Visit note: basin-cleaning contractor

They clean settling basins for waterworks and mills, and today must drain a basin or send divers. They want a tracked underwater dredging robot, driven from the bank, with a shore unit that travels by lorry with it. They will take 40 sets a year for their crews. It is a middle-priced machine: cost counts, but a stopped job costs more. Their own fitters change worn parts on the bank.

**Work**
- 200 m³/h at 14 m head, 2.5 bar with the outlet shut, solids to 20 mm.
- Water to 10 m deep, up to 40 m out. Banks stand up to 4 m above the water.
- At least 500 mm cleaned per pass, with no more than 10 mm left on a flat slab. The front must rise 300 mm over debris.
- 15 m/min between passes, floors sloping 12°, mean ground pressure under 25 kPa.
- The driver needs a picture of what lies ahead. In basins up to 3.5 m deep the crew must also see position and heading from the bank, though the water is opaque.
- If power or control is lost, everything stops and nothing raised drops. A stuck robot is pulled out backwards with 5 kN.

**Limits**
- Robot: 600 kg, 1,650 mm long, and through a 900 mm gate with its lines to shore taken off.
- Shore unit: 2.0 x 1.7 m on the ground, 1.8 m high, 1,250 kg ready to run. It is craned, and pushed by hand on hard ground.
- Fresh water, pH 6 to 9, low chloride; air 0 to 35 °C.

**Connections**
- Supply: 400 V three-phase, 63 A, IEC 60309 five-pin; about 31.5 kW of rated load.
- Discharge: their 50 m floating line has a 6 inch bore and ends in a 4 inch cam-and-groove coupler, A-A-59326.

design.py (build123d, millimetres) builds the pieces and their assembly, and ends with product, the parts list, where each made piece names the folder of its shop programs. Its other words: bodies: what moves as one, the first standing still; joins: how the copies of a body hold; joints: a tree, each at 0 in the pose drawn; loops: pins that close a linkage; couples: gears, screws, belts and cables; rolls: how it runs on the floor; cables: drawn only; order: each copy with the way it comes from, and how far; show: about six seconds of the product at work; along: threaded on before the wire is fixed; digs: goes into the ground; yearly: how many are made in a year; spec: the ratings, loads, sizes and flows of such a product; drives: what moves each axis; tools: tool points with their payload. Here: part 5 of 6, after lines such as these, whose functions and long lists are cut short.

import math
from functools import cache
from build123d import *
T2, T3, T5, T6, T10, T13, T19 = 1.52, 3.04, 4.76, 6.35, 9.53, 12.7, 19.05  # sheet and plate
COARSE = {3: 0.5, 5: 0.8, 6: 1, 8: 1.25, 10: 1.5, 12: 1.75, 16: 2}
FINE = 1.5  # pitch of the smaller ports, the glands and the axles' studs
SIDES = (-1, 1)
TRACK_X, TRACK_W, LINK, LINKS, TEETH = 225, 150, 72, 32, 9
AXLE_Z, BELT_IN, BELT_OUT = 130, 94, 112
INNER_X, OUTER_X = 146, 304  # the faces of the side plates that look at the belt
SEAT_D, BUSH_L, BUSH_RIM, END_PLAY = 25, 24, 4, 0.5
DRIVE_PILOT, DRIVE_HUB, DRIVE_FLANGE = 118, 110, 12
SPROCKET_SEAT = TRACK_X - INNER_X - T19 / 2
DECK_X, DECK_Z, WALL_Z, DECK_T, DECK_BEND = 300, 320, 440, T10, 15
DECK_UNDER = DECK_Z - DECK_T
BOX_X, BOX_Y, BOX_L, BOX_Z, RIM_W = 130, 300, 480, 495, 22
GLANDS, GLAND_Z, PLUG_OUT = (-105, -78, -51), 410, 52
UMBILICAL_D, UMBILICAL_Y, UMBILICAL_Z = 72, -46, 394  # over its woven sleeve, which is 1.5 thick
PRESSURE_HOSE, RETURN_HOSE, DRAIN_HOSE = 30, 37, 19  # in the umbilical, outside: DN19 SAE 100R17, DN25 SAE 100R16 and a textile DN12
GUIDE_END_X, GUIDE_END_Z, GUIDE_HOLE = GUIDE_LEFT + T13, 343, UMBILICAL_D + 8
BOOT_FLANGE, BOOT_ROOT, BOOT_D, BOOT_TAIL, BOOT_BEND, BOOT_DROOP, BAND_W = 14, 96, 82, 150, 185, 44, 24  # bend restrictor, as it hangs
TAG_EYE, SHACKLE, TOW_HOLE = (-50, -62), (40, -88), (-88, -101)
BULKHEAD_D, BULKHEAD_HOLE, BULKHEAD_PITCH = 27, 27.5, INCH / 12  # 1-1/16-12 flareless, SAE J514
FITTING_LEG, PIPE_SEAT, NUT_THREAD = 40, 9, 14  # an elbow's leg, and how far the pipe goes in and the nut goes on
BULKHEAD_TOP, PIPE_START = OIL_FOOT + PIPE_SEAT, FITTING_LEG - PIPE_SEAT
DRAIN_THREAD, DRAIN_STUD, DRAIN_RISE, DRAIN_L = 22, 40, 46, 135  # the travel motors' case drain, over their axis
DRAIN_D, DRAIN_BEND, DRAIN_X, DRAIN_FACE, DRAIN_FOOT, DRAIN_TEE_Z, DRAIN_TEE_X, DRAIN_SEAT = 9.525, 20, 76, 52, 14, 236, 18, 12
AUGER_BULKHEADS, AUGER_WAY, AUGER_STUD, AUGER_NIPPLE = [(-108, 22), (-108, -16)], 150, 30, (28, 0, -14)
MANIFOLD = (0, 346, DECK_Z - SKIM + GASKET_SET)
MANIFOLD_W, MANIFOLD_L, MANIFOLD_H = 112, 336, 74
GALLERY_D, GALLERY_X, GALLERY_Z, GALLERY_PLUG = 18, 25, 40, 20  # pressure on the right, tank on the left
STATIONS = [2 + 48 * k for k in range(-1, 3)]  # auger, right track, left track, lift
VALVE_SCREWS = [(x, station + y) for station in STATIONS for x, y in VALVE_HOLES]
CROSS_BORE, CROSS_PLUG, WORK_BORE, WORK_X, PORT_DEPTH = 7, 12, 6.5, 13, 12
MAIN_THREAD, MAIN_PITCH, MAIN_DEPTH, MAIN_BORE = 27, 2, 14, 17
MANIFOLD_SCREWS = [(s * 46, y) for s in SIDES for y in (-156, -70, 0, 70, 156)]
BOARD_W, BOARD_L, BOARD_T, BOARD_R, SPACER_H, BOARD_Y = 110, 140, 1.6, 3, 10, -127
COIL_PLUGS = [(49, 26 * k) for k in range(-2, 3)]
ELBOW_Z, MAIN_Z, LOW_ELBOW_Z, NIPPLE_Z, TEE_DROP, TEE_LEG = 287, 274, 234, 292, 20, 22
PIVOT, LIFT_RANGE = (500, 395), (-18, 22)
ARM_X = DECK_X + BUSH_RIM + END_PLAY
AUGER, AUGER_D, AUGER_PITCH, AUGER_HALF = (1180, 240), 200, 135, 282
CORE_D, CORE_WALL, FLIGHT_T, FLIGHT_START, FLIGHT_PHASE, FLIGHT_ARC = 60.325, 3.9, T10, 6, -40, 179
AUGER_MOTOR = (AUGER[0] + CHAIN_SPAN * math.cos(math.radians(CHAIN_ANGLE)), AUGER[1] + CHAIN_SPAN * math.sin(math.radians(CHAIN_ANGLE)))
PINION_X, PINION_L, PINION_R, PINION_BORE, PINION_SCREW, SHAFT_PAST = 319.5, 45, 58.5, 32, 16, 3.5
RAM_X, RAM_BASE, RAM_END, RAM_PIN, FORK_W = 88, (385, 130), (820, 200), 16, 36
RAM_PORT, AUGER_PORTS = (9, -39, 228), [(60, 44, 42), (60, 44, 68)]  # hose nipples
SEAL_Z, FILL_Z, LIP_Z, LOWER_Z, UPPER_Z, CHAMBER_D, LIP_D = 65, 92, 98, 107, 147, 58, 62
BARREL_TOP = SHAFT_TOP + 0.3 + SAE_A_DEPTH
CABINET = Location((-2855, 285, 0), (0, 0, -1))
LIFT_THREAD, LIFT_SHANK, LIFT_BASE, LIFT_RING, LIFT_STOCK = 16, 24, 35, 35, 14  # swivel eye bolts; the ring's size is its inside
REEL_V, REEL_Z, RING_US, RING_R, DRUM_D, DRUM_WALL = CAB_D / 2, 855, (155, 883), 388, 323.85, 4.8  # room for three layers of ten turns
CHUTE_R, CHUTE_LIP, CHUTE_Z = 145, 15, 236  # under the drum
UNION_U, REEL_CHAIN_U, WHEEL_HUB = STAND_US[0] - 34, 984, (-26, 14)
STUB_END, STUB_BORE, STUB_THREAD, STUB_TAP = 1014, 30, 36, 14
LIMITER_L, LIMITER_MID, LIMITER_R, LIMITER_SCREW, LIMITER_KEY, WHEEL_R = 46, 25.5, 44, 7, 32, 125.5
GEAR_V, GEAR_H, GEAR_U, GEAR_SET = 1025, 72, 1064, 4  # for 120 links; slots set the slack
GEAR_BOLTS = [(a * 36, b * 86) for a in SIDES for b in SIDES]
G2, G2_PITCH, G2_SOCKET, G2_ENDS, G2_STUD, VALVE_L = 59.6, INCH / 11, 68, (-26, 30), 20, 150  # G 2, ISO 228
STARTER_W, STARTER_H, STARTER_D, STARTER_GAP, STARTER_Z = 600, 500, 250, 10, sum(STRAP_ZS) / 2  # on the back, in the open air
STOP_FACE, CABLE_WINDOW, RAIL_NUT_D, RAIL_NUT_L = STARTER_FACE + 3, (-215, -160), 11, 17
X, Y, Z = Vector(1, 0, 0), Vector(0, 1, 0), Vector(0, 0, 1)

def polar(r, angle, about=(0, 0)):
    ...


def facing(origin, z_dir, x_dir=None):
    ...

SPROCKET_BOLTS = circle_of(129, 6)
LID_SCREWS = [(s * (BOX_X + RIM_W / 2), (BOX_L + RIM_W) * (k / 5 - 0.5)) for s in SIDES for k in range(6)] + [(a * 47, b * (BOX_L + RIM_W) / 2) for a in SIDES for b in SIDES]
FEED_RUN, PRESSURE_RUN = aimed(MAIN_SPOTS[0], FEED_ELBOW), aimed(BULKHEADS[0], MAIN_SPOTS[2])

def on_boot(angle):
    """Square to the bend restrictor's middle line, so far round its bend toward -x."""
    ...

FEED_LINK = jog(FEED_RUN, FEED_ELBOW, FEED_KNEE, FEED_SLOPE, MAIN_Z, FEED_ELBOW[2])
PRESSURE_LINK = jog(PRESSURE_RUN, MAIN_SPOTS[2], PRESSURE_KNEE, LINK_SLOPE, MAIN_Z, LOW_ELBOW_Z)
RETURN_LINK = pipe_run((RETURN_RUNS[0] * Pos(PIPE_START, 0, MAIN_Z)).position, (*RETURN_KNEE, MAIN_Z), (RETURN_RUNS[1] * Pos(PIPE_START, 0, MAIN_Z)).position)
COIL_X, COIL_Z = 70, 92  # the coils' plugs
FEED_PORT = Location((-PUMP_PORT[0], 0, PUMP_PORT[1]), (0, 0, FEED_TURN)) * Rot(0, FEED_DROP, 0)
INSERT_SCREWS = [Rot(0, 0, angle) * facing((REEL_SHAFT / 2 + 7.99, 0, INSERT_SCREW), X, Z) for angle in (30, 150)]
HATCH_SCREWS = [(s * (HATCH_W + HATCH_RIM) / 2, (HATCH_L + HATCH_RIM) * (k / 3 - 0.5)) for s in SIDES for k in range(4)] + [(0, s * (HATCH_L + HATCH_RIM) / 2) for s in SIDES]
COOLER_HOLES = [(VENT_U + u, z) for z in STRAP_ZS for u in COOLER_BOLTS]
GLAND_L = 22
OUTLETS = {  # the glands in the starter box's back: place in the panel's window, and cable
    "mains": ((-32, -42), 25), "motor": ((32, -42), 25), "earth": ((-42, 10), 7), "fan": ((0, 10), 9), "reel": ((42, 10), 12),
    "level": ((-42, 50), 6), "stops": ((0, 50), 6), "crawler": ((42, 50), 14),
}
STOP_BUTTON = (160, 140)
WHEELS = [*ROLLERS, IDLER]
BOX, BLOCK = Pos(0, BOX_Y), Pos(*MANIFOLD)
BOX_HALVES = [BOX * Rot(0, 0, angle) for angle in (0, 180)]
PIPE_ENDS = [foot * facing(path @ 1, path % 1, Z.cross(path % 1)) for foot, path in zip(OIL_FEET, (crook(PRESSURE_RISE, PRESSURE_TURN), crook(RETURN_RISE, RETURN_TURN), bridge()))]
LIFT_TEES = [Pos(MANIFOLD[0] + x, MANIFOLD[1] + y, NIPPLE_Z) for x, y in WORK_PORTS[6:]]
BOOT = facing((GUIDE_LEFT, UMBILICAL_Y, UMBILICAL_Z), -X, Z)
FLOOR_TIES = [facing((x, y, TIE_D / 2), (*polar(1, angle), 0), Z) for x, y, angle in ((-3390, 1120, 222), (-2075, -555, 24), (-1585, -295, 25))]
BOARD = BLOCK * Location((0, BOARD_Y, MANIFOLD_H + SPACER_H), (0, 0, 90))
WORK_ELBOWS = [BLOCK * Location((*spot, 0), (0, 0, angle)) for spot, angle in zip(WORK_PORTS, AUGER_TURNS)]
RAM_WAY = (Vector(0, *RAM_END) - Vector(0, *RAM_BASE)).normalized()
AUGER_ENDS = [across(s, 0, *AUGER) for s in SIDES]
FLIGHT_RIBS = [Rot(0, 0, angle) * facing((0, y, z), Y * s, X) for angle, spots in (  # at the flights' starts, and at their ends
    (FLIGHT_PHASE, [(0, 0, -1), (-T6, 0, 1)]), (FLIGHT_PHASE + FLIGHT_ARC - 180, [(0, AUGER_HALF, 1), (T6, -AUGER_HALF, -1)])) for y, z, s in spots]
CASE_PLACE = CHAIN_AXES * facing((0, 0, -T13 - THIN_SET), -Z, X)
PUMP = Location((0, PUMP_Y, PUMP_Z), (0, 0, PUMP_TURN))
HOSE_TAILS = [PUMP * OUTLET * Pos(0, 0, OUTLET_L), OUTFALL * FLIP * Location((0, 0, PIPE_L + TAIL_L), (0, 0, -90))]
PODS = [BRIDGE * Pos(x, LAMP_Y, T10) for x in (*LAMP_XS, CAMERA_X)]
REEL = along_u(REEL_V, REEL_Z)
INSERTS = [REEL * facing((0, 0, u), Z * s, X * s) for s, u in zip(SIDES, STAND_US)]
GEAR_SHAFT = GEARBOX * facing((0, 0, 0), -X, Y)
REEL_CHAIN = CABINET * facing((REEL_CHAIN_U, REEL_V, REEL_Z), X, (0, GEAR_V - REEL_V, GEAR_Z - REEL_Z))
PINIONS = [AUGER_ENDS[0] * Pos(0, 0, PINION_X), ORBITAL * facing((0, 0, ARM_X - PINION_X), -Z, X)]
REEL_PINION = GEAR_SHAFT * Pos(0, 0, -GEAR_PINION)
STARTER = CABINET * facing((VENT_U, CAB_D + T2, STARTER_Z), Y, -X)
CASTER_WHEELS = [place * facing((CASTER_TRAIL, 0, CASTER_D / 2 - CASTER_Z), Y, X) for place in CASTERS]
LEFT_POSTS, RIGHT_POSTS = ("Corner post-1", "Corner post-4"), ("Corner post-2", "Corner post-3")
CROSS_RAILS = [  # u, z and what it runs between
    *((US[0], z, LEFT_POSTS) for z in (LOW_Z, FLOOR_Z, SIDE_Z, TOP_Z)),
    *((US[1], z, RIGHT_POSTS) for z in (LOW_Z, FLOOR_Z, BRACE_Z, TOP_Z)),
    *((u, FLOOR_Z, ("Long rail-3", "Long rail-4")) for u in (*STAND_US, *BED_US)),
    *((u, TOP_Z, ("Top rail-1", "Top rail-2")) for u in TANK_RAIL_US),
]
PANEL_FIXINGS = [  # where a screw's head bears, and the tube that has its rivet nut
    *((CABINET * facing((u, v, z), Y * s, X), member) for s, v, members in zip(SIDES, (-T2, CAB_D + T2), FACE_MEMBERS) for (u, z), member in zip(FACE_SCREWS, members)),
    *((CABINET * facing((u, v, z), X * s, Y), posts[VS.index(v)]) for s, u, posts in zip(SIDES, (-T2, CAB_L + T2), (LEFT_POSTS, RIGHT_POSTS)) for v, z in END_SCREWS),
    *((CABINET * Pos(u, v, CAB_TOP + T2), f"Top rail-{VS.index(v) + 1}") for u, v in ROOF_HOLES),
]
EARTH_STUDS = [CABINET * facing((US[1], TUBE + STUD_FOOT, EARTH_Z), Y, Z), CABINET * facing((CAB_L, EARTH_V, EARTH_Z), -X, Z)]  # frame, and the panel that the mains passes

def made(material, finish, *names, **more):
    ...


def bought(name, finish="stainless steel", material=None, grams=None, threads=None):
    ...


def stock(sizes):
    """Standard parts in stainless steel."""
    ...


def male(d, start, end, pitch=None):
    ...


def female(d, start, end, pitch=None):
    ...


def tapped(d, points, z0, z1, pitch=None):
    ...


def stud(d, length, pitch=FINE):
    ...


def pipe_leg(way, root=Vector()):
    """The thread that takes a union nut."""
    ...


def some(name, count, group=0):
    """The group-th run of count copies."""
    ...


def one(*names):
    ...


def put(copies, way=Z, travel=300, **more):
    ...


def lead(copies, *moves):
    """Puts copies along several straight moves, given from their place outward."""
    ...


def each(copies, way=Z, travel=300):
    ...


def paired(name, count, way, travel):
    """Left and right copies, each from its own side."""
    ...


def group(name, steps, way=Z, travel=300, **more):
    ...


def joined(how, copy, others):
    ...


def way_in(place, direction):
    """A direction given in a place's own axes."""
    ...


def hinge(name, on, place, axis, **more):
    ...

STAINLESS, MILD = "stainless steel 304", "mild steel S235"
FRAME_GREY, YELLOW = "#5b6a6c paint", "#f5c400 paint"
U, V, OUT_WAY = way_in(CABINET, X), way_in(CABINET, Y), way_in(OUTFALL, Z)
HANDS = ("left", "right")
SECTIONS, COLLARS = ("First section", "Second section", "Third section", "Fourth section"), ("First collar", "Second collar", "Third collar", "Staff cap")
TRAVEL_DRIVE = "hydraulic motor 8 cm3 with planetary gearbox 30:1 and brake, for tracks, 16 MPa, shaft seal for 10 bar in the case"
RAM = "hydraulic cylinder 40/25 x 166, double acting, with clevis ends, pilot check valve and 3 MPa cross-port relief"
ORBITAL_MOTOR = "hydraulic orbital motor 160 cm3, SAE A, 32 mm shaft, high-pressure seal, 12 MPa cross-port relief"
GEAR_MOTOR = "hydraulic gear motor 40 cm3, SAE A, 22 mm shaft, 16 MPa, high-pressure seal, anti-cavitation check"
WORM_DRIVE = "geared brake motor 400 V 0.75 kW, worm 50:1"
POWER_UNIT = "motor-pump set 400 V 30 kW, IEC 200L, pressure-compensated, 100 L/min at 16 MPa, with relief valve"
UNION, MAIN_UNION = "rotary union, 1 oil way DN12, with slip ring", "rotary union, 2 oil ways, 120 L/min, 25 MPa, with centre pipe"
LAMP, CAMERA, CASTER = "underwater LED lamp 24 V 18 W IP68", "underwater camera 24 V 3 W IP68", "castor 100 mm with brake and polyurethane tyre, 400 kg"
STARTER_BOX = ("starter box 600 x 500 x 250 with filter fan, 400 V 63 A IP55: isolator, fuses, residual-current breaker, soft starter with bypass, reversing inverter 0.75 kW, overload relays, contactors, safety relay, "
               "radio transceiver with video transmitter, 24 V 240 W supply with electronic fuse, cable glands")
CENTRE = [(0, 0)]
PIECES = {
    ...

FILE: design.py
    **made("steel DC01", YELLOW, "Face panel", "Back panel", "Left panel", "Right panel", "Roof"),
    **stock({
        "ISO4762 M3x20": ["Board screw"], "ISO4762 M5x20": ["Sensor screw"], "ISO4762 M6x12": ["Tank cover screw"], "ISO4762 M6x20": ["Lid screw"], "ISO4762 M6x70": ["Staff bolt"], "ISO4762 M6x80": ["Case screw"],
        "ISO4762 M8x12": ["Caster bolt"], "ISO4762 M8x16": ["Cooler bolt"], "ISO4762 M8x20": ["Lamp screw", "Gearmotor bolt"], "ISO4762 M8x25": ["Manifold screw", "Cover bolt", "Barrel bolt", "Restrictor bolt"],
        "ISO4762 M8x30": ["Sprocket screw", "Hanger bolt"], "ISO4762 M8x35": ["Bridge bolt"], "ISO4762 M8x75": ["Shear bolt"],
        "ISO4762 M10x20": ["Rear bolt"], "ISO4762 M10x25": ["Drive bolt"], "ISO4762 M10x30": ["Pump motor bolt"], "ISO4762 M10x55": ["Seat bolt"],
        "ISO4762 M12x25": ["Auger motor bolt"], "ISO4017 M12x150": ["Jack screw"], "ISO4762 M16x40": ["Pillow bolt"], "ISO4762 M16x50": ["Foot bolt"],
        "ISO7380 M5x8": ["Plate screw"], "ISO7380 M5x10": ["Guard screw"], "ISO7380 M5x12": ["Inlet screw"], "ISO7380 M5x16": ["Panel screw"], "ISO7380 M6x12": ["Earth screw"], "ISO7380 M6x16": ["Pin screw", "Housing screw"],
        "ISO7380 M10x35": ["Outer bolt"], "ISO4017 M10x20": ["Impeller screw"],
        "ISO4026 M5x8": ["Collar screw"], "ISO4026 M5x12": ["Reel pinion screw"], "ISO4026 M8x8": ["Insert screw"], "ISO4026 M8x16": ["Pinion screw", "Wheel screw"], "ISO4026 M8x45": ["Shoe screw"],
        "ISO4032 M5": ["Guard nut", "Inlet nut"], "ISO4032 M6": ["Earth nut"], "ISO4032 M8": ["Shoe nut"], "ISO4032 M10": ["Eye nut"], "ISO4032 M12": ["Jack nut"], "ISO4032 M16": ["Foot nut"],
        "ISO7040 M6": ["Staff nut"], "ISO7040 M8": ["Shear nut"], "DIN6799 12": ["Pin clip"], "BEARING 6005": ["Wheel inner ring", "Wheel outer ring"], "GLAND M16": ["Gland"],
        "ball bearing 6207-2RS C3 35x72x17": ["Auger inner ring", "Auger outer ring", "Pump inner ring", "Pump outer ring"], "spacer 3.2x6x10": ["Board spacer"],
        "parallel key DIN 6885 A 8x7x32": ["Impeller key"], "pipe clamp DIN 3015-1 for 19 mm, with weld plate": ["Pipe clamp"],
    }),
    "Valve screw": bought("ISO4762 M5x90", material=STAINLESS),  # A2-80, drawn to 5.5 kN each; 16 MPa in all four ports lifts a valve with 7.9 kN
    **{name: bought(f"parallel key DIN 6885 A {size}", "steel", "steel C45") for name, size in (("Pinion key", "10x8x45"), ("Reel pinion key", "8x7x32"), ("Motor key", "6x6x28"), ("Wheel key", "14x9x40"))},
    "Collar insert": bought("INSERT M5x5.8", "brass", "brass C360"),
    "Motor O-ring": bought("ORING 82x2", "black rubber", "rubber NBR"),
    "Lid O-ring": bought("endless O-ring cord, 5 mm thick, 1450 mm round, NBR 70", "black rubber", "rubber NBR"),
    "Shoe guide": bought("shoulder screw ISO 7379, shoulder 10 x 12, thread M8", material=STAINLESS, threads=stud(8, -13, COARSE[8])),
    "Hose cuff": bought("cuff of the corrugated slurry hose, 4 inch, 6 bar", "black rubber", "rubber NR"),
    "Hose clamp": bought("T-bolt hose clamp 104-112", material=STAINLESS),
    "Rivet nut": bought("rivet nut M5 x 12, flush head", "zinc steel", "steel", threads=tapped(5, CENTRE, 7, 0)),
    "Rail nut": bought("rivet nut M8 x 17, flush head", "zinc steel", "steel", threads=tapped(8, CENTRE, 10, 0)),
    "Earth stud": bought("weld stud M6 x 12, for the earth wire", "copper", "steel", threads=[male(6, (0, 0, 0), (0, 0, 10))]),
    "Earth lug": bought("ring terminal M6, 16 mm2", "tin", "copper"),
    "Track": bought("rubber track belt 150 x 72 x 32, with steel cores and cords", "black rubber", "rubber NR", 19000),
    "Drive case": bought(TRAVEL_DRIVE, "#2a2c30 paint", "steel", 9500, [female(14, *((0, s * r, DRAIN_X - INNER_X) for r in (DRAIN_FACE, DRAIN_FACE - 12))) for s in SIDES]),
    "Drive hub": bought(TRAVEL_DRIVE, "#2a2c30 paint", "steel", 7500, tapped(8, SPROCKET_BOLTS, SPROCKET_SEAT, SPROCKET_SEAT - DRIVE_FLANGE)),
    "Ram barrel": bought(RAM, "#2a2c30 paint", "steel", 2400),
    "Ram rod": bought(RAM, "chrome", "steel", 1500),
    "Auger motor": bought(ORBITAL_MOTOR, "#46586c paint", "cast iron", 6200),
    "Auger motor shaft": bought(ORBITAL_MOTOR, "steel", "steel"),
    "Pump motor": bought(GEAR_MOTOR, "#8d9094 paint", "cast iron", 7800),
    "Pump motor shaft": bought(GEAR_MOTOR, "steel", "steel"),
    "Wheel seal": bought("cassette mud seal 30x47x10, with its own sleeve, greased for life, 2 bar", "black rubber", "rubber NBR", 35),
    "Auger seal": bought("cassette mud seal 45x72x12, with its own sleeve, greased for life, 2 bar", "black rubber", "rubber NBR", 95),
    "Lip seal": bought("shaft seal 30x62x7", "black rubber", "rubber FKM", 28),
    "Chamber plug": bought("plug DIN 906 M10x1", material=STAINLESS, threads=[male(10, (0, 0, -1), (0, 0, -9), 1)]),
    "Seal seat": bought("mechanical seal 30 mm, silicon carbide faces", "dark grey", "ceramic", 25),
    "Seal head": bought("mechanical seal 30 mm, silicon carbide faces", "stainless steel", STAINLESS, 80),
    "Pinion": bought("sprocket 16B-1, 13 teeth, bore 32 with keyway", "steel", "steel C45", 1450, [female(8, (-30, 0, PINION_SCREW), (-PINION_BORE / 2, 0, PINION_SCREW))]),
    "Reel pinion": bought("torque limiter 180 N m with sprocket 10B-1, 16 teeth, bore 25 with keyway", "steel", "steel C45", 900, [female(5, (-24, 0, LIMITER_SCREW), (-SEAT_D / 2, 0, LIMITER_SCREW))]),
    "Chain wheel": bought("sprocket 10B-1, 48 teeth, bore 50 with keyway", "steel", "steel C45", 3900, [female(8, (-42, 0, -15), (-25, 0, -15))]),
    "Auger chain": bought("roller chain 16B-1, 28 links", "blackened steel", "steel", 1900),
    "Reel chain": bought("roller chain 10B-1, 120 links", "blackened steel", "steel", 1800),
    "Oil plug": bought("oil plug M16x1.5", "black plastic", "PA6", 6, stud(16, -5)),
    **{name: bought(f"proportional solenoid valve NG6 4/3 with sandwich pressure compensator, {flow} L/min, 24 V 20 W", "#2a2c30 paint", "steel", 3100) for name, flow in (("Auger valve", 32), ("Valve", 6))},
    "Pump valve": bought("proportional solenoid flow control cartridge valve 2/2, pressure compensated, normally shut, 100 L/min, 24 V 20 W, ISO 7789 M27x2", "#2a2c30 paint", "steel", 650, stud(MAIN_THREAD, -14, MAIN_PITCH)),
    "Gallery plug": bought("sealing plug DIN 908 M20x1.5 with its ring", material=STAINLESS, threads=stud(GALLERY_PLUG, -10)),
    "Cross plug": bought("sealing plug DIN 908 M12x1.5 with its ring", material=STAINLESS, threads=stud(CROSS_PLUG, -10)),
    "Drain plug": bought("sealing plug DIN 908 M16x1.5 with its ring", material=STAINLESS, threads=stud(16, -10)),
    "Case plug": bought("sealing plug DIN 908 M14x1.5 with its ring", material=STAINLESS, threads=stud(14, -10)),
    "Box relief": bought("subsea pressure relief plug M16x1.5, opens at 0.5 bar", material=STAINLESS, threads=stud(16, -10)),
    "Leak sensor": bought("optical liquid sensor 5 V, for water and oil, with lead and plug", "black plastic", "PPSU", 12),
    "Work elbow": bought("banjo elbow M14x1.5", material=STAINLESS, threads=stud(14, 10)),
    "Work nipple": bought("straight stud nipple M14x1.5", material=STAINLESS, threads=stud(14, 10)),
    "Tee stud": bought("straight stud connector M14x1.5, ISO 8434-1", material=STAINLESS, threads=[*stud(14, 10), male(14, (0, 0, NIPPLE_Z - MANIFOLD[2] + 10), (0, 0, NIPPLE_Z - MANIFOLD[2]))]),
    "Lift tee": bought("branch tee with swivel nut M14x1.5, ISO 8434-1", material=STAINLESS, threads=tapped(14, CENTRE, 8, 0)),
    **{name: bought(f"banjo elbow M27x2, {kind}, to SAE J514 flareless 1-1/16-12", material=STAINLESS, threads=[*stud(MAIN_THREAD, 12, MAIN_PITCH), pipe_leg(X, Z * (z - MANIFOLD[2]))])
       for name, kind, z in (("Main elbow", "short", MAIN_Z), ("Pressure elbow", "long", LOW_ELBOW_Z))},
    "Feed elbow": bought("union elbow SAE J514 flareless, 1-1/16-12, for 3/4 inch tube", material=STAINLESS, threads=[pipe_leg(X), pipe_leg(Z)]),
    "Hose union": bought("straight union SAE J514 flareless, 1-1/16-12, for 3/4 inch tube", material=STAINLESS, threads=[pipe_leg(-Z, Z * PIPE_START)]),
    "Long elbow": bought("banjo elbow M27x2, long, with a 90 degree swept hose end", material=STAINLESS, threads=stud(MAIN_THREAD, 12, MAIN_PITCH)),
    "Drain elbow": bought("banjo elbow M22x1.5", "zinc steel", "steel", threads=stud(22, 10)),
    "Tank elbow": bought("adjustable stud elbow M36x1.5", "zinc steel", "steel", threads=stud(36, 12)),
    "Bulkhead elbow": bought("bulkhead elbow SAE J514 flareless, 1-1/16-12, for 3/4 inch tube", material=STAINLESS,
                             threads=[*stud(BULKHEAD_D, BULKHEAD_TOP - DECK_UNDER, BULKHEAD_PITCH), pipe_leg(X, Z * (MAIN_Z - DECK_UNDER))]),
    "Bulkhead nut": bought("bulkhead nut 1-1/16-12", material=STAINLESS, threads=tapped(BULKHEAD_D, CENTRE, 0, 10, BULKHEAD_PITCH)),
    "Union nut": bought("tube nut SAE J514 flareless, 1-1/16-12, with ferrule", material=STAINLESS, threads=tapped(BULKHEAD_D, CENTRE, 0, NUT_THREAD, BULKHEAD_PITCH)),
    "Quick coupling": bought("flat-face quick coupling ISO 16028 size 19, with 3/4 inch tube fitting", material=STAINLESS, grams=850),
    "Drain coupling": bought("flat-face quick coupling ISO 16028 size 12, on a bulkhead elbow M22x1.5", material=STAINLESS, threads=stud(DRAIN_THREAD, DRAIN_STUD)),
    "Drain nut": bought("bulkhead nut M22x1.5", material=STAINLESS, threads=tapped(DRAIN_THREAD, CENTRE, 0, 7)),
    "Drain tee": bought("branch tee with swivel nut M22x1.5, and nuts and cutting rings for 3/8 inch tube", material=STAINLESS,
                        threads=tapped(DRAIN_THREAD, CENTRE, DECK_Z - DRAIN_STUD - DRAIN_TEE_Z + DRAIN_SEAT, DECK_Z - DRAIN_STUD - DRAIN_TEE_Z)),
    "Drain stud": bought("straight stud coupling M14x1.5, with nut and cutting ring for 3/8 inch tube", material=STAINLESS, threads=stud(14, -10)),
    "Auger bulkhead": bought("bulkhead elbow M16x1.5, ISO 8434-1", material=STAINLESS, threads=stud(16, AUGER_STUD)),
    "Auger bulkhead nut": bought("bulkhead nut M16x1.5", material=STAINLESS, threads=tapped(16, CENTRE, 0, 6, FINE)),
    "Subsea connector": bought("subsea bulkhead connector M16x1.5, wet-mate, keyed, 10 A, with cable plug, IP68", "black rubber", STAINLESS, 90, stud(16, -10)),
    "Cam coupler": bought("cam-and-groove coupler 4 inch, A-A-59326, socket weld, with gasket", material=STAINLESS, grams=2300),
    "Bend restrictor": bought(f"bend restrictor for a {UMBILICAL_D} mm umbilical, split, with clamp flange: interlocking links in a polyurethane sleeve, locks at radius {BOOT_BEND}, 600 N m", "black plastic", "PA6", 900),
    "Restrictor band": bought(f"band clamp {BOOT_D} x {BAND_W}", material=STAINLESS),
    "Sleeve tie": bought("cable tie 9 x 300", "black plastic", "PA6"),
    "Rope eye": bought("eye bolt DIN 580 M10", material=STAINLESS, threads=[male(10, (0, 0, 0), (0, 0, -17))]),
    "Lifting eye": bought("swivel eye bolt M16, grade 10, EN 1677-1, zinc flake, working load 1.5 t in any direction", "zinc steel", "steel", threads=stud(LIFT_THREAD, -LIFT_SHANK, COARSE[LIFT_THREAD])),  # slung by all four, within 45 degrees of upright
    "Lamp": bought(LAMP, material=STAINLESS, grams=900, threads=tapped(8, CENTRE, 0, 14)),
    "Lamp glass": bought(LAMP, "clear", "glass", 48),
    "Camera": bought(CAMERA, "#b09a78 paint", STAINLESS, 800, tapped(8, CENTRE, 0, 14)),
    "Camera glass": bought(CAMERA, "clear", "glass", 23),
    "Caster fork": bought(CASTER, "zinc steel", "steel", 900),
    "Caster wheel": bought(CASTER, "#3c4042 plastic", "TPU", 450),
    "Umbilical coil": bought(f"umbilical hose bundle 50 m, sleeved, {UMBILICAL_D} mm: compact wire-braid hoses DN19 SAE 100R17 ({PRESSURE_HOSE} outside, least bend radius 120) and DN25 SAE 100R16 ({RETURN_HOSE}, 150), "
                             f"DN12 drain ({DRAIN_HOSE}), cables (10 and 7) and strain rope (5)", "black rubber", "rubber NBR", 123000),
    "Pillow block": bought("pillow block bearing UCP210", "#1f2a38 paint", "cast iron", 2100),
    "Pillow insert": bought("pillow block bearing UCP210", "steel", "steel", 600, [female(8, (place * Pos(0, 0, -1.5)).position, (place * Pos(0, 0, -8)).position) for place in INSERT_SCREWS]),
    "Union body": bought(UNION, "#1f2a38 paint", "steel", 2600),
    "Union rotor": bought(UNION, "steel", "steel", 900, [male(36, (0, 0, UNION_U), (0, 0, UNION_U + 16))]),
    "Main union body": bought(MAIN_UNION, "#1f2a38 paint", "steel", 7500),
    "Main union rotor": bought(MAIN_UNION, "steel", "steel", 2200, [male(STUB_THREAD, (0, 0, STUB_END), (0, 0, STUB_END - 12))]),
    "Outlet head": bought("two-way outlet head M36x1.5 for a rotary union's centre pipe", "zinc steel", "steel", 1300, stud(STUB_THREAD, 12)),
    "Gearmotor": bought(WORM_DRIVE, "#46586c paint", "aluminium A380", 19000, tapped(8, GEAR_BOLTS, -GEAR_H, 14 - GEAR_H)),
    "Gearmotor shaft": bought(WORM_DRIVE, "steel", "steel"),
    "Main motor": bought(POWER_UNIT, "#46586c paint", "cast iron", 235000),
    "Oil pump": bought(POWER_UNIT, "#2a2c30 paint", "cast iron", 42000),
    "Breather": bought("filler breather M36x1.5", "black plastic", "PA6", 120, stud(36, -12)),
    "Suction socket": bought("weld socket G 2, EN 10241", FRAME_GREY, "steel", threads=tapped(G2, CENTRE, 0, G2_ENDS[1] - G2_ENDS[0], G2_PITCH)),
    "Strainer": bought("suction strainer G 2, 125 um, 200 L/min", material=STAINLESS, grams=700, threads=stud(G2, -G2_STUD, G2_PITCH)),
    "Stop valve": bought("ball valve G 2, full bore, with hose tail", "brass", "brass CW617N", 2400, stud(G2, G2_STUD, G2_PITCH)),
    "Sight glass": bought("oil sight glass M16x1.5", "brass", "brass C360", 20, stud(16, -9)),
    "Level switch": bought("float level switch with 70 C thermostat, 24 V, M20x1.5", "brass", "brass C360", 200, stud(20, -12)),
    "Cooler": bought("air oil cooler 20 kW at 40 K, with return filter and fan 400 V 550 W", "#2a2c30 paint", "aluminium 6061-T6", 34000, tapped(8, COOLER_HOLES, 0, -14)),
    "Starter box": bought(STARTER_BOX, "light grey paint", "steel", 38000, tapped(22, [STOP_BUTTON], STOP_FACE, STOP_FACE - 20)),
    "Stop button": bought("emergency stop button 22 mm", "red plastic", "PC", 60, stud(22, -16)),
    "Contact block": bought("contact block, 2 NC, for a 22 mm stop button", "black plastic", "PA6", 50, tapped(22, CENTRE, 0, -18, FINE)),
    "Handset": bought("radio remote control with 7 inch video screen, two joysticks, stop button and battery", "#b98a4c plastic", "PC-ABS", 1900),
    "Mains inlet": bought("mains inlet plug, IEC 60309, 400 V 63 A, 5 pins, recessed, with cord grip", "red plastic", "PA6", 650),
}

# ---------------------------------------------------------------- order of assembly
CHASSIS_STEPS = [
    put("Deck-1"), put(some("Inner plate", 2), -Z), *each(["Cross tube-2", "Cross tube-1"], -Z), put(some("Ram lug", 2), -Z), put(some("Rear lug", 2), -Y), put("Tow plate-1", -Y),
    *paired("Tension bar", 1, X, 200), *paired("Pivot boss", 1, -X, 60), put(one("Pipe saddle", "Front saddle")), *each(some("Box wall", 2)),
    *group("outlet", [put("Discharge pipe-1"), put("Hose tail-1", -OUT_WAY, 60), put("Coupling-1", OUT_WAY, 60), put("Outlet spider-1", OUT_WAY, 60)]), put("Box rim-1"),
    put(some("Staff socket", 4)), *each(one("Outlet guard", "Umbilical guide", "Guide gusset")), put("Pipe stay-1", -Y, 200), put("Pipe stay-2"),
    *each(one("Guide cheek", "Guide end"), -X, 100), put(some("Sling lug", 2)), put(some("Feed guard", 2), -Z), *paired("Bush", 1, X, 60),
]


def track_steps(k):
    out, hand = X * SIDES[k], HANDS[k]
    ends = lambda n: enumerate((-out, out), 2 * (len(WHEELS) * k + n) + 1)
    fitted = lambda n: [step for end, way in ends(n) for step in (put([f"Wheel inner ring-{end}", f"Wheel outer ring-{end}"], way, 40), put(f"Wheel seal-{end}", way, 20))]
    return [
        put(f"Sprocket-{k + 1}", out, 150), put(some("Sprocket screw", 6, k), out, 120),
        put(f"Slide nut-{k + 1}", -out, 30), put(some("Axle", 6, k), out, 200),
        *(step for n, roller in enumerate(some("Roller", 5, k)) for step in group(f"{hand} roller {n + 1}", [put(roller), *fitted(n)], out, 200)),
        put(f"Tension block-{2 * k + 1}", out, 200),
        *group(f"{hand} idler", [put(f"Idler hub-{k + 1}"), put(f"Idler disc-{k + 1}", out, 100), *fitted(5)], out, 200),
        put(some("Axle collar", 6, k), out, 60), put(f"Tension block-{2 * k + 2}", out, 100),
        put(some("Jack nut", 2, k), Z, 100), lead(some("Jack screw", 2, k), Y * -160, Z * 80, out * 300),
        {"put": [f"Track-{k + 1}"], "in_place": "wound"},  # endless: it is levered on with the idler slid back
        put(f"Outer plate-{k + 1}", out, 100), put(some("Outer bolt", 8, k), out, 60),
    ]


def link_steps(name, path, nuts, elbows, *moves):
    """A pipe is made up with its elbows on the bench, and goes up under the deck with them."""
    ends = zip((-(path % 0), path % 1), nuts, elbows)
    steps = [put(f"{name}-1"), *(step for way, nut, fitting in ends for step in each([f"Union nut-{nut}", fitting], way, 40))]
    return [{"group": name.lower(), "steps": steps}, lead("@" + name.lower(), *moves, Z * -300)]


FEED_WAY, BRIDGE_WAY = way_in(FEED_RUN, X), way_in(PIPE_ENDS[2], Z)
DRIVE_STEPS = [
    *(step for k, s in enumerate(SIDES) for step in (put([f"Drive case-{k + 1}", f"Drive hub-{k + 1}"], X * s, 350), put(some("Drive bolt", 6, k), X * s, 200))),
    put(some("Case plug", 2), -Z, 100), lead(some("Drain stud", 2), Z * 20, Y * -250),
    {"group": "case drains", "steps": [put("Drain tee-1"), *paired("Drain link", 1, X, 40)]}, lead("@case drains", Z * 14, Y * 100, Z * -350),
    lead("Drain nut-1", Y * 100, Z * -350), put("Drain coupling-1"),
]
BOX_STEPS = [
    lead(some("Auger bulkhead", 2), Z * 45, Y * -25, Z * 400), put(some("Auger bulkhead nut", 2), -Z, 40), put(some("Gland", 3), Y, 30), put("Manifold gasket-1"),
    *group("manifold", [put("Manifold-1"), put("Gallery plug-1", -Y, 30), put(some("Gallery plug", 3)[1:], Y, 30), put("Pump valve-1", -Y, 80), *each(one("Leak sensor", "Sensor screw"), -X, 40),
                        *paired("Cross plug", len(STATIONS), X, 30), put("Cross plug-9", Y, 30),
                        put(some("Board spacer", 4), Z, 30), put("Driver board-1", Z, 30), put(some("Board screw", 4), Z, 40)]),
    put(some("Manifold screw", len(MANIFOLD_SCREWS)), -Z, 40), put([*some("Work nipple", 4), *some("Tee stud", 2)], -Z, 60), put(some("Lift tee", 2), -Z),
    lead(some("Work elbow", 2), Z * -60, Y * 60, Z * -300), put("Long elbow-1", -Z),
    *link_steps("Feed link", FEED_LINK, [4], ["Main elbow-1"], Z * -23, Z * -20 - FEED_WAY * 26, FEED_WAY * -85),
    *link_steps("Pressure link", PRESSURE_LINK, [8, 9], one("Bulkhead elbow", "Pressure elbow"), Z * -48, X * -21, Y * -20),
    *link_steps("Return link", RETURN_LINK, [6, 7], ["Bulkhead elbow-2", "Main elbow-2"]),
    *DRIVE_STEPS, lead([*some("Subsea connector", 2), "Box relief-1"], Y * -35, Z * 300),
    put(["Auger valve-1", *some("Valve", 3)], Z, 200), put(some("Valve screw", len(VALVE_SCREWS)), Z, 130),
    put("Lid O-ring-1", Z, 100), put("Lid-1", Z, 100), put(some("Lid screw", len(LID_SCREWS)), Z, 60),
    put(some("Bulkhead nut", 2)), put(some("Union nut", 2)), lead("Union nut-5", FEED_WAY * 36, Y * 140, Z * 300),
    {"group": "feed elbow", "steps": each(["Feed elbow-1", "Union nut-3"])}, lead("@feed elbow", FEED_WAY * 14.5, Y * 140, Z * 300),
    put(some("Pipe clamp", 2), -Y), put("Pipe clamp-3"), put(one("Pressure pipe", "Return pipe", "Bridge pipe")),
    lead("Quick coupling-2", way_in(PIPE_ENDS[1], Z) * 30, Z * 45, Y * -400), put("Quick coupling-1", way_in(PIPE_ENDS[0], Z), 30), *each(["Union nut-10", "Hose union-1"], BRIDGE_WAY, 40),
    put("Bend restrictor-1", -X, 60), *(lead(some("Restrictor bolt", 2, k), X * -30, Z * 400 * s) for k, s in enumerate(SIDES)),
    put("Restrictor band-1", way_in(BOOT * on_boot(BOOT_DROOP), Z), 120),
    put("Rope eye-1", Z, 40), put("Eye nut-1", -Z, 30), put("Rating plate-1", -Y, 40), put(some("Plate screw", 2), -Y, 40),
]


def auger_bearing(k):
    return [f"Auger outer ring-{k}", f"Auger inner ring-{k}"]


STUB_STEPS = (
    # Bearing and seal are pressed into the open housing as it lies on its flange; an anvil through its 64 mm bore then backs the inner ring for the stub.
    [put("Open housing-1"), put(auger_bearing(1), X, 60), put("Auger seal-1", X, 40), put("Drive stub-1", X, 100)],
    [put("Idle stub-1"), put("Auger seal-2", X, 100), put(auger_bearing(2), X, 100), put("Closed housing-1", X, 100)],
)


def stub_steps(k):
    out = X * SIDES[k]
    return [*group(f"{HANDS[k]} auger bearing", STUB_STEPS[k], out, 120), put(some("Housing screw", 4, k), out, 40)]


def pinion_set(name, k):
    return [f"{name} key-{k}", f"{name}-{k}", f"{name} screw-{k}"]


def pinion_steps(name, k, place):
    (key, pinion, screw), side, end = pinion_set(name, k), way_in(place, X), way_in(place, Z)
    return [lead(key, side * 8, end * 80), put(pinion, end, 60), put(screw, -side, 25)]


def hose_end(k):
    return [lead(f"{name}-{k + 1}", way_in(HOSE_TAILS[k], Z) * 60, X * 24, Z * 300) for name in ("Hose cuff", "Hose clamp")]


FLIGHTS = [(f"{hand}-hand flight-{k + 1}", k) for hand in ("Right", "Left") for k in range(4)]
KEY_WAY, SHOE_WAY = way_in(PUMP, X), way_in(CASE_PLACE, Y)
CARTRIDGE_STEPS = [
    put("Pump barrel-1"), put("Lip seal-1", Z, 100), put("Pump cover-1", -Z, 60), put(some("Barrel bolt", 4), -Z, 60),
    *group("pump rotor", [put("Pump shaft-1"), put(one("Pump inner ring", "Pump outer ring"), -Z, 150), put(["Pump inner ring-2", "Pump outer ring-2"], Z, 60)], Z, 200),
    put(one("Seal seat", "Seal head"), -Z, 120), put("Impeller key-1", KEY_WAY, 150), put("Impeller-1", -Z, 100), put("Impeller washer-1", -Z, 60), put("Impeller screw-1", -Z, 60),
    *paired("Chamber plug", 1, KEY_WAY, 80), put("Motor O-ring-1", Z, 30),
    *group("pump motor", [put(one("Pump motor", "Pump motor shaft")), put("Motor key-1", KEY_WAY, 100)], Z, 100), put(some("Pump motor bolt", 2), Z, 150),
]
PUMP_STEPS = [
    *each(one("Seat gasket", "Volute", "Wear shim", "Wear plate")), put(some("Seat bolt", 4), -Z, 200), *hose_end(0), put("Cover gasket-1"), *group("cartridge", CARTRIDGE_STEPS), put(some("Cover bolt", 4), Z, 120),
    {"group": "lights", "steps": [put("Lamp bridge-1"), *each([[f"Lamp-{k}", f"Lamp glass-{k}"] for k in (1, 2)] + [one("Camera", "Camera glass")], Z, 60), put(some("Lamp screw", 3), -Z, 40)]},
    lead("@lights", Z * 30, Y * -300), put(some("Bridge bolt", 2), Z, 200),
]
HEAD_STEPS = [
    put("Hood-1"), *group("suction", [put("Suction pipe-1"), put("Suction riser-1"), put("Pump seat-1")]), put(some("Pump gusset", 2), -Z), put("Torque tube-1"),
    put("Left arm-1", -X, 100), put("Right arm-1", X, 100), put("Marker post-1", X, 60), put("Cleat-1", X, 150),
    *group("auger", [put("Auger tube-1"), *paired("Auger plug", 1, X, 80), *(put(name, way_in(AUGER_ENDS[0], Vector(*polar(1, FLIGHT_PHASE + 90 + 180 * k))), 150) for name, k in FLIGHTS),
                     *(put(f"Flight rib-{k}", way_in(AUGER_ENDS[0] * place, X), 100) for k, place in enumerate(FLIGHT_RIBS, 1))], (0, *polar(1, -30))),
    *stub_steps(0), *stub_steps(1), put(some("Shear bolt", 2), Y, 150), lead(some("Shear nut", 2), Y * -16, Z * -200),
    put("Chain shoe-1", -X, 80), put(some("Shoe guide", 2), -X, 80),
    put(one("Auger motor", "Auger motor shaft"), X, 100), put(some("Auger motor bolt", 2), X, 170), *(step for k, place in enumerate(PINIONS, 1) for step in pinion_steps("Pinion", k, place)),
    {"put": ["Auger chain-1"], "in_place": "wound"}, put("Case gasket-1", -X, 80),
    *group("chain case", [put("Chain case-1"), put(some("Shoe screw", 2), SHOE_WAY, 40), put(some("Shoe nut", 2), SHOE_WAY, 40)], -X, 80),
    put(some("Case screw", 6), -X, 100), put("Oil plug-1", -X, 30), *PUMP_STEPS,
]


def staff_steps(k):
    steps = [put(f"{SECTIONS[0]}-{k + 1}"), put(f"Depth scale-{k + 1}", -X, 30)]
    for n, (insert, screw) in enumerate(zip(some("Collar insert", 3, k), some("Collar screw", 3, k))):
        steps += [put(f"{COLLARS[n]}-{k + 1}", Z, 40), put(insert, Y, 20), put(f"{SECTIONS[n + 1]}-{k + 1}", Z, 1100), put(screw, Y, 20)]
    return group(f"staff {k + 1}", [*steps, put(f"Staff cap-{k + 1}", Z, 40)], Z, 400)

CRAWLER_STEPS = [
    *CHASSIS_STEPS, *BOX_STEPS, *hose_end(1), *track_steps(0), *track_steps(1), put("Rear plate-1", -Y, 100), put(some("Rear bolt", 4), -Y, 60),
    *group("head", HEAD_STEPS, Y, 700), *paired("Pivot pin", 1, X, 70), *paired("Pin screw", 3, X, 40),
    *each([[f"Ram barrel-{k}", f"Ram rod-{k}"] for k in (1, 2)], RAM_WAY.cross(X), 250),
    *(put(f"Clevis pin-{k + 1}", X * -SIDES[k % 2], 55) for k in range(4)), put(some("Pin clip", 4), -Y, 30),
    *(step for k in range(4) for step in staff_steps(k)), put(some("Staff bolt", 4), -Y, 80), put(some("Staff nut", 4), Y, 25),
]
RAILS = some("Cross rail", len(CROSS_RAILS))
GUARD_WAY = way_in(REEL_CHAIN, Y)
GUARD_STEPS = [[put(f"Guard rim-{k}"), put(f"Guard back-{k}", -U, 40), put(f"Guard front-{k}", U, 40)] for k in (1, 2)]
FRAME_STEPS = [
    put(some("Corner post", 4)), put(some("Post plug", 4), Z, 60), *paired("Long rail", 1, V, 100), put(RAILS[0], -U, 100), put(RAILS[4], U, 100), put(some("Caster plate", 4), Z, 1400),
    put("Long rail-3", -V, 100), put("Long rail-4", V, 100), *paired("Frame stub", 1, V, 100), put(RAILS[1:4], -U, 100), put(RAILS[5:8], U, 100), put(RAILS[8:12], Z, 1300),
    *each([some("Stand leg", 4), some("Bearing bar", 2), some("Motor bearer", 2), "Gear plate-1"], Z, 1300),
    put("Hose chute-1", -Z, 200), put("Union stay-1", -U, 60), *group("lower guard", [*GUARD_STEPS[0], put(some("Guard nut", 2), -GUARD_WAY, 20)], Z, 1300),
    *paired("Top rail", 1, V, 100), *paired("Mid post", 1, V, 100), put("Stand strut-1", -U, 100), *paired("Sill rail", 1, V, 100), put(some("Cooler strap", 2), -V, 100), put(some("Starter rail", 2), V, 100),
    *group("tank", [put("Tank shell-1"), put("Baffle-1"), put("Suction socket-1"), put(["Tank boss-1", "Union stay-2"], -Z, 100), put(some("Tank boss", 3)[1:], U, 30), *paired("Tank end", 1, V, 100),
                    put("Tank top-1"), put("Filler neck-1"), put(some("Frame stub", 6)[2:]), put(RAILS[12:])], Z, 600),
]
REEL_STEPS = [
    put("Drum-1"), *(step for k, s in enumerate(SIDES, 1) for step in group(f"reel flange {k}", [put(f"Reel star-{k}"), put(f"Reel ring-{k}", -U * s, 100)], U * s, 100)),
    put("Union stub-1", -U, 100), put("Wheel stub-1", U, 100),
    *(put([f"Pillow block-{k + 1}", f"Pillow insert-{k + 1}"], U * s, 150) for k, s in enumerate(SIDES)),
    *(put(f"Insert screw-{2 * k + n + 1}", way_in(insert * place, Z), 20) for k, insert in enumerate(INSERTS) for n, place in enumerate(INSERT_SCREWS)),
    put("Wheel key-1", V, 60), put("Chain wheel-1", U, 80), put("Wheel screw-1", -V, 40), lead("Outlet head-1", U * -50, V * 400),
]


def panel_steps(name):
    """The panels' fixings, one side of the cabinet at a time."""
    ways = [way_in(place, Z) for place, _ in PANEL_FIXINGS]
    return [put([f"{name}-{k}" for k, way in enumerate(ways, 1) if way.dot(side) > 0.5], side, 30) for side in (-V, V, -U, U, Z)]


SHORE_STEPS = [
    *FRAME_STEPS, *each([[f"Caster fork-{k + 1}", f"Caster wheel-{k + 1}"] for k in range(4)], -Z, 200), put(some("Caster bolt", 16), -Z, 40),
    put(one("Main motor", "Oil pump"), U, 700),
    *(step for k, s in enumerate(SIDES) for step in (lead(some("Foot bolt", 2, k), Z * -52, U * 50 * s, Z * -400), lead(some("Foot nut", 2, k), Z * 30, U * (250 if s > 0 else -1300)))),
    *paired("Tank elbow", 1, V, 400), *paired("Drain elbow", 1, V, 400), lead("Cooler-1", V * 11, U * -700, V * -400), put(some("Cooler bolt", 4), -V, 60),
    *group("reel drive", [put(one("Gearmotor", "Gearmotor shaft")), *pinion_steps("Reel pinion", 1, REEL_PINION)], V, 400), put(some("Gearmotor bolt", 4), -Z, 100),
    {"group": "reel", "steps": REEL_STEPS}, lead("@reel", GUARD_WAY * 60, Z * 1100), put(some("Pillow bolt", 4), Z, 800),
    put(one("Union body", "Union rotor"), -U, 200), lead(one("Main union body", "Main union rotor"), U * 190, Z * -30, U * 600),
    {"put": ["Reel chain-1"], "in_place": "wound"}, {"group": "upper guard", "steps": GUARD_STEPS[1]}, lead("@upper guard", GUARD_WAY * 60, Z * 1300), put(some("Guard screw", 2), GUARD_WAY, 30),
    {"put": ["Umbilical coil-1"], "in_place": "wound"}, {"put": some("Sleeve tie", len(FLOOR_TIES)), "in_place": "tied"},
    put(["Stop valve-1", "Drain plug-1"], -Z, 40), put(some("Sight glass", 2), U, 60),
    *each(one("Strainer", "Level switch", "Tank gasket", "Tank cover"), Z, 450), put(some("Tank cover screw", len(HATCH_SCREWS)), Z, 120),
    *panel_steps("Rivet nut"), *group("left panel", [put("Left panel-1"), put(some("Contact block", 2), U, 30), put(some("Stop button", 3)[1:], -U, 30)], -U, 100),
    *group("right panel", [put("Right panel-1"), put("Mains inlet-1", U, 130), put(some("Inlet screw", 4), U, 30), put(some("Inlet nut", 4), -U, 130)], U, 150),
    *each(one("Earth stud", "Earth lug", "Earth nut"), V, 30), put("Earth screw-1", U, 30), *each(["Earth lug-2", "Earth nut-2"], -U, 30),
    put(some("Rail nut", 4), V, 30), put("Face panel-1", -V, 100), put("Back panel-1", V, 100), put("Roof-1", Z, 100), *panel_steps("Panel screw"),
    put("Starter box-1", V, 100), put(some("Hanger bolt", 4), V, 300), put("Stop button-1", V, 60), put([*some("Lifting eye", 4), "Breather-1"], Z, 50), put("Handset-1", Z, 100),
    *group("extension", [put("Extension pipe-1"), put("Wear ring-1", -U, 1100), put("Extension leg-1", -V, 200), put("Cam coupler-1", -U, 80), *each(["Wear ring-2", "Coupling-2"], -V, 60)]),
]


def copies_in(steps):
    """Every copy that these steps put."""
    return [copy for step in steps for copy in (copies_in(step["steps"]) if "steps" in step else step["put"]) if not copy.startswith("@")]


# ---------------------------------------------------------------- what moves as one
HEAD_ROTORS = {
    "auger": [*one("Auger tube", "Drive stub", "Idle stub"), *(name for name, _ in FLIGHTS), *some("Flight rib", 4), *some("Auger plug", 2),
              *some("Shear bolt", 2), *some("Shear nut", 2), *some("Auger inner ring", 2), *pinion_set("Pinion", 1)],
    "auger motor": ["Auger motor shaft-1", *pinion_set("Pinion", 2)],
    "impeller": [*one("Pump shaft", "Seal head", "Impeller", "Impeller key", "Impeller washer", "Impeller screw", "Pump motor shaft", "Motor key"), *some("Pump inner ring", 2)],
}
BODIES = {
    "chassis": ["Deck-1"],
    "head": [*(c for c in copies_in(HEAD_STEPS) if not any(c in rotor for rotor in HEAD_ROTORS.values())), *some("Pivot pin", 2), *some("Pin screw", 6), *some("Clevis pin", 2, 1), *some("Pin clip", 2, 1)],
    **HEAD_ROTORS,
    "reel": [*(c for c in copies_in(REEL_STEPS) if "Pillow block" not in c), *one("Union rotor", "Main union rotor", "Umbilical coil")],
    "reel motor": ["Gearmotor shaft-1", *pinion_set("Reel pinion", 1)],
    **{f"caster {k + 1}": [f"Caster wheel-{k + 1}"] for k in range(4)},
}
JOINTS = [
    {**hinge("lift", "chassis", (0, *PIVOT), X, range=list(LIFT_RANGE)), "moves": "head"},
    hinge("auger", "head", (0, *AUGER), -X), hinge("auger motor", "head", (-ARM_X, *AUGER_MOTOR), -X), hinge("impeller", "head", PUMP.position + Z * LOWER_Z, -Z),
    hinge("reel", "chassis", (REEL * Pos(0, 0, sum(RING_US) / 2)).position, U), hinge("reel motor", "chassis", GEAR_SHAFT.position, U),
    *(hinge(f"caster {k + 1}", "chassis", place.position, V) for k, place in enumerate(CASTER_WHEELS)),  # they swivel too
]
for k, (s, hand) in enumerate(zip(SIDES, HANDS)):
    wheels = {f"{hand} roller {n + 1}": [roller] for n, roller in enumerate(some("Roller", 5, k))} | {f"{hand} idler": [f"Idler hub-{k + 1}", f"Idler disc-{k + 1}"]}
    BODIES |= {name: copies + some("Wheel outer ring", 2, 6 * k + n) + some("Wheel seal", 2, 6 * k + n) for n, (name, copies) in enumerate(wheels.items())}
    BODIES |= {f"{hand} track": [f"Drive hub-{k + 1}", f"Sprocket-{k + 1}", *some("Sprocket screw", 6, k)], f"{hand} barrel": [f"Ram barrel-{k + 1}"], f"{hand} rod": [f"Ram rod-{k + 1}"]}
    JOINTS += [hinge(name, "chassis", (s * TRACK_X, *spot), -X) for name, spot in zip(wheels, WHEELS)]
    JOINTS += [hinge(f"{hand} track", "chassis", (s * TRACK_X, 0, AXLE_Z), -X), hinge(f"{hand} barrel", "chassis", (s * RAM_X, *RAM_BASE), X, range=[-13, 15]),
               {**hinge(f"{hand} rod", f"{hand} barrel", (s * RAM_X, *RAM_END), RAM_WAY, range=[-81, 85.3]), "type": "slide"}]

OIL_PIPES = one("Pressure pipe", "Return pipe", "Bridge pipe")
# Axles, and screws without a lock nut, are set with threadlocker, which also seals those that pass into the chain case and the pump. The flanges
# of auger motor, open housing and pump barrel lie metal to metal on anaerobic sealant. Neither is drawn
JOINS = [
    # chassis, TIG welded
    *joined("weld", "Deck-1", [*some("Inner plate", 2), *some("Pivot boss", 2), *some("Box wall", 2), *some("Staff socket", 4), "Pipe stay-2",
                               *one("Pipe saddle", "Front saddle", "Tow plate", "Outlet guard", "Umbilical guide")]),
    *(join for k in (1, 2) for join in joined("weld", f"Inner plate-{k}", [*some("Cross tube", 2), f"Rear lug-{k}", f"Tension bar-{k}"])),
    *joined("weld", "Cross tube-1", some("Ram lug", 2)), *joined("weld", "Box rim-1", some("Box wall", 2)), [*some("Box wall", 2), "weld"],
    *joined("weld", "Tow plate-1", one("Umbilical guide", "Guide gusset")), [*one("Umbilical guide", "Guide gusset"), "weld"],
    *joined("weld", "Discharge pipe-1", one("Pipe saddle", "Front saddle", "Coupling", "Hose tail")), [*one("Coupling", "Outlet spider"), "weld"],
    *joined("weld", "Pipe stay-1", ["Box wall-1", *some("Pipe clamp", 2)]), ["Pipe stay-2", "Pipe clamp-3", "weld"],
    *joined("weld", "Guide end-1", one("Umbilical guide", "Guide cheek")), *joined("weld", "Deck-1", ["Guide cheek-1", *some("Sling lug", 2), *some("Feed guard", 2)]),
    *joined("weld", "Inner plate-2", some("Feed guard", 2)), *([f"Sling lug-{k}", f"Staff socket-{k + 2}", "weld"] for k in (1, 2)), [*one("Restrictor band", "Bend restrictor"), "clamp"],
    # oil pipes: each ferrule bites into its pipe, under a nut that undoes
    *(join for k, pipe in enumerate(OIL_PIPES, 1) for join in ([pipe, f"Union nut-{k}", "crimp"], [pipe, f"Pipe clamp-{k}", "clamp"])),
    *([pipe, f"Quick coupling-{k}", "crimp"] for k, pipe in enumerate(OIL_PIPES[:2], 1)),
    *([pipe, f"Union nut-{4 + 2 * k + end}", "crimp"] for k, pipe in enumerate(one("Feed link", "Return link", "Pressure link")) for end in (0, 1)), ["Bridge pipe-1", "Union nut-10", "crimp"],
    *(join for k in (1, 2) for join in joined("crimp", f"Drain link-{k}", ["Drain tee-1", f"Drain stud-{k}"])),
    # wheels
    *([f"Idler hub-{k}", f"Idler disc-{k}", "weld"] for k in (1, 2)),
    *(join for n, seat in enumerate([*some("Roller", 5), "Idler hub-1", *some("Roller", 5, 1), "Idler hub-2"]) for join in joined("press", seat, some("Wheel outer ring", 2, n) + some("Wheel seal", 2, n))),
    *([axle, collar, "glue"] for axle, collar in zip(some("Axle", 12), some("Axle collar", 12))),  # with retaining compound
    *([f"Pivot boss-{k}", f"Bush-{k}", "press"] for k in (1, 2)),
    # staffs
    *([f"{section}-{k}", f"{collar}-{k}", "glue"] for k in range(1, 5) for section, collar in (*zip(SECTIONS, COLLARS), (SECTIONS[0], "Depth scale"))),
    *([f"{collar}-{k + 1}", insert, "press"] for k in range(4) for collar, insert in zip(COLLARS, some("Collar insert", 3, k))),  # knurled and melted in
    # head and auger, TIG welded
    *joined("weld", "Hood-1", [*one("Left arm", "Right arm", "Suction pipe"), *some("Pump gusset", 2)]), *joined("weld", "Suction riser-1", one("Suction pipe", "Pump seat")),
    *joined("weld", "Pump seat-1", some("Pump gusset", 2)), *joined("weld", "Marker post-1", one("Right arm", "Cleat")),
    *joined("weld", "Torque tube-1", [*one("Left arm", "Right arm"), *some("Pump gusset", 2)]),
    *joined("weld", "Auger tube-1", [*some("Auger plug", 2), *(name for name, _ in FLIGHTS), *some("Flight rib", 4)]),
    *([rib, flight, "weld"] for rib, flight in zip(some("Flight rib", 4), [f"{hand}-hand flight-{k}" for k in (1, 4) for hand in ("Right", "Left")])),
    *(join for k, (housing, stub) in enumerate((one("Open housing", "Drive stub"), one("Closed housing", "Idle stub")), 1)
      for join in ([housing, f"Auger seal-{k}", "press"], [stub, f"Auger inner ring-{k}", "press"])), [*one("Open housing", "Auger outer ring"), "press"],
    *([f"Hose clamp-{k}", f"Hose cuff-{k}", "clamp"] for k in (1, 2)), [*one("Hose cuff", "Volute"), "clamp"], ["Hose cuff-2", "Hose tail-1", "clamp"],
    *joined("press", "Pump shaft-1", some("Pump inner ring", 2)), [*one("Pump barrel", "Lip seal"), "press"],
    # cabinet frame and tank, MIG welded
    *([f"Corner post-{k}", f"Post plug-{k}", "weld"] for k in range(1, 5)),
    *(join for k, posts in enumerate(zip(LEFT_POSTS, RIGHT_POSTS), 1) for rail_name in (f"Long rail-{k}", f"Long rail-{k + 2}", f"Top rail-{k}") for join in joined("weld", rail_name, posts)),
    *(join for k in (1, 2) for join in (*joined("weld", f"Frame stub-{k}", [f"Long rail-{k}", f"Long rail-{k + 2}"]), *joined("weld", f"Mid post-{k}", [f"Long rail-{k + 2}", f"Top rail-{k}"]),
                                        *joined("weld", f"Sill rail-{k}", [LEFT_POSTS[k - 1], f"Mid post-{k}"]),
                                        *joined("weld", f"Cooler strap-{k}", ["Mid post-1", RIGHT_POSTS[0]]), [f"Motor bearer-{k}", RAILS[9 + k], "weld"], ["Gear plate-1", RAILS[8 + k], "weld"],
                                        *joined("weld", RAILS[7 + k], some("Stand leg", 2, k - 1)), *joined("weld", f"Bearing bar-{k}", some("Stand leg", 2, k - 1)),
                                        *joined("weld", f"Tank end-{k}", one("Tank shell", "Tank top")))),
    *(join for k in range(4) for join in joined("weld", f"Frame stub-{k + 3}", [RAILS[12 + k // 2], "Tank top-1"])),
    *(join for name, (*_, ends) in zip(RAILS, CROSS_RAILS) for join in joined("weld", name, ends)),
    *joined("weld", "Stand strut-1", ["Stand leg-4", "Mid post-2"]),
    *joined("weld", "Hose chute-1", RAILS[8:10]), *(join for k in (1, 2) for join in joined("weld", f"Starter rail-{k}", ["Mid post-2", RIGHT_POSTS[1]])),
    *(join for k in range(2) for join in joined("crimp", f"Starter rail-{k + 1}", some("Rail nut", 2, k))),
    *joined("weld", "Tank shell-1", [*one("Tank top", "Baffle", "Suction socket"), *some("Tank boss", 3), "Union stay-2"]), [*one("Tank top", "Filler neck"), "weld"],
    *(join for k in range(4) for join in joined("weld", f"Caster plate-{k + 1}", [f"Long rail-{k // 2 + 1}", RAILS[4 * (k in (1, 2))]])),
    *([member, f"Rivet nut-{k}", "crimp"] for k, (_, member) in enumerate(PANEL_FIXINGS, 1)), [RIGHT_POSTS[0], "Earth stud-1", "weld"],
    # chain guard, reel and extension pipe
    *(join for k in (1, 2) for join in joined("weld", f"Guard rim-{k}", [f"Guard back-{k}", f"Guard front-{k}"])),
    *joined("weld", "Guard rim-1", [*some("Guard nut", 2), "Gear plate-1"]), ["Guard back-1", "Bearing bar-2", "weld"], [*one("Union stay", "Bearing bar"), "weld"],
    *(join for k, stub in enumerate(one("Union stub", "Wheel stub"), 1) for join in joined("weld", f"Reel star-{k}", ["Drum-1", f"Reel ring-{k}", stub])),
    [*one("Umbilical coil", "Drum"), "linked"],
    *joined("weld", "Extension pipe-1", one("Extension leg", "Wear ring", "Cam coupler")), *joined("weld", "Extension leg-1", ["Wear ring-2", "Coupling-2"]),
    *joined("rests", "Roof-1", ["Cam coupler-1", *some("Wear ring", 2), "Handset-1"]),
]

CRAWLER_GRAMS = 500000
CABINET_GRAMS = 800000  # an estimate, with the umbilical and without oil


# ---------------------------------------------------------------- hoses and cables
def port(place, point, way, body="chassis"):
    """Where a line leaves a piece, and which way."""
    return body, (place * Pos(point)).position, way_in(place, Vector(way).normalized())


def via(*points, body="chassis", place=Location()):
    return [(body, (place * Pos(point)).position, None) for point in points]


def ashore(*points):
    return via(*points, place=CABINET)


def line(d, first, between, last, finish="black rubber"):
    stops = [first, *between, (*last[:2], -last[2])]
    runs = [(b[1] - a[1]).normalized() for a, b in zip(stops, stops[1:])]
    ways = [(runs[k - 1] + runs[k]).normalized() if way is None else way for k, (*_, way) in enumerate(stops)]
    return {"d": d, "finish": finish, "through": [[body, list(point), list(way)] for (body, point, _), way in zip(stops, ways)]}


def ferrule(end, d, way=1):
    """Where a hose of that diameter comes out of its crimped end, which is rigid."""
    body, point, out = end
    return body, point + out * (14 + 1.7 * d), out * way


def hose(d, first, between, last):
    return line(d, first, [ferrule(first, d), *between, ferrule(last, d, -1)], last)


def tail(d, spot, between, last):
    """One of the umbilical's hoses, from the end of the sleeve."""
    return line(d, sleeve_end(*spot), [*between, ferrule(last, d, -1)], last)


def nipple(station, side):
    """Under a track's valve."""
    return port(BLOCK, (side * WORK_X, STATIONS[station], NIPPLE_Z - MANIFOLD[2]), -Z)


def auger_port(k):
    return port(WORK_ELBOWS[k], (26, 0, ELBOW_Z - MANIFOLD[2]), X)


def lift_port(k, s):
    return port(LIFT_TEES[k], (s * TEE_LEG, 0, -TEE_DROP), X * s)


def outlet(name):
    return port(STARTER * Pos(CABLE_WINDOW), (*OUTLETS[name][0], STARTER_GAP - GLAND_L), -Z)


def earth_lug(k, side):
    return port(EARTH_STUDS[k], (side * 7, 0, 1), X * side)


def on_chute(angle):
    """On the umbilical, so far round the chute from its front lip."""
    v, z = polar(CHUTE_R + T5 + UMBILICAL_D / 2, 180 + angle, (REEL_V, CHUTE_Z))
    return port(CABINET, (465, v, z), (0, *polar(1, 270 + angle)))


def drive_port(s, dz):
    return port(Pos(s * (INNER_X - 102), 50, AXLE_Z), Z * dz, Y)


def ram_port(s, side):
    return port(facing((s * RAM_X, *RAM_BASE), RAM_WAY, X), (side * RAM_PORT[0], *RAM_PORT[1:]), -Z, f"{HANDS[s > 0]} barrel")


def plug(spot, x=0, y=0):
    return port(BOARD * Pos(*spot, BOARD_T), (x, y, 7), Z)


def coil_lead(k, side):
    """Up from the board, over the valves, and out to a coil's plug."""
    start, end = plug(COIL_PLUGS[k + 1], y=-2.5 * side), port(BLOCK, (side * COIL_X, STATIONS[k], MANIFOLD_H + COIL_Z), X * -side)
    lane, top = side * (44 - 6 * k), end[1].Z + 4
    rise = [port(Pos((start[1].X + lane) / 2, start[1].Y - 12, top - 26), (0, 0, 0), Z), port(Pos(lane, end[1].Y - 20, top), (0, 0, 0), Y)]
    return line(4, start, [*rise[:1], *[port(Pos(lane, start[1].Y + 16, top), (0, 0, 0), Y)] * (k > 0), *rise[1:]], end)


def through_gland(half, k, way):
    """Straight through a gland: half 0 is at the stern."""
    ends = [port(BOX_HALVES[half], (GLANDS[k], -BOX_L / 2 + y, GLAND_Z), Y * way) for y in (-26, 10)]
    return ends[::way]


def pod_port(k, length, rise):
    return port(PODS[k], (0, -length / 2 - 16, rise), -Y, "head")


def in_drum(d, first, between, u):
    """From a stub, round inside the drum, and slanting out through its hole to the umbilical's inner end."""
    return line(d, port(REEL, *first, "reel"), via(*between, body="reel", place=REEL), port(REEL, (*polar(DRUM_D / 2, 6), u), (-0.55, -1, 0), "reel"))


def sleeve_end(y, z, way=X):
    return port(Pos(SLEEVE_END, UMBILICAL_Y, UMBILICAL_Z), (-2, y, z), way)


def on_floor(*points):
    return via(*[(x, y, LYING) for x, y in points])


SLEEVE_END, LYING = GUIDE_END_X + 6, UMBILICAL_D / 2
COIL_END = port(CABINET, (460, REEL_V - 308, REEL_Z), -Z)
TIED = [port(place, (0, 0, 0), Z) for place in FLOOR_TIES]
FLOOR_RUN = [
    *(on_chute(angle) for angle in (12, 38, 64, 90)), *ashore((465, 900, LYING), (455, 1200, LYING), (280, 1415, LYING), (-10, 1390, LYING)),
    TIED[0], *on_floor((-3720, 780), (-3900, 200), (-3590, -375), (-2840, -610), (-2420, -660)), *TIED[1:], *on_floor((-1270, -170), (-1020, -100)),
    *via((-815, -64, 76), (-685, -49, 166)), port(BOOT * on_boot(BOOT_DROOP), Z * BOOT_TAIL, -Z), *(port(BOOT * on_boot(angle), (0, 0, 0), -Z) for angle in (BOOT_DROOP, BOOT_DROOP / 2, 0)),
]
UMBILICAL = line(UMBILICAL_D, COIL_END, FLOOR_RUN, port(Pos(0, UMBILICAL_Y, UMBILICAL_Z), X * SLEEVE_END, -X))
FEED_END = PUMP * Pos(0, 0, BARREL_TOP) * FEED_PORT
ROPE_WAY = Vector(*SHACKLE, DECK_UNDER) - sleeve_end(-16, -22)[1]
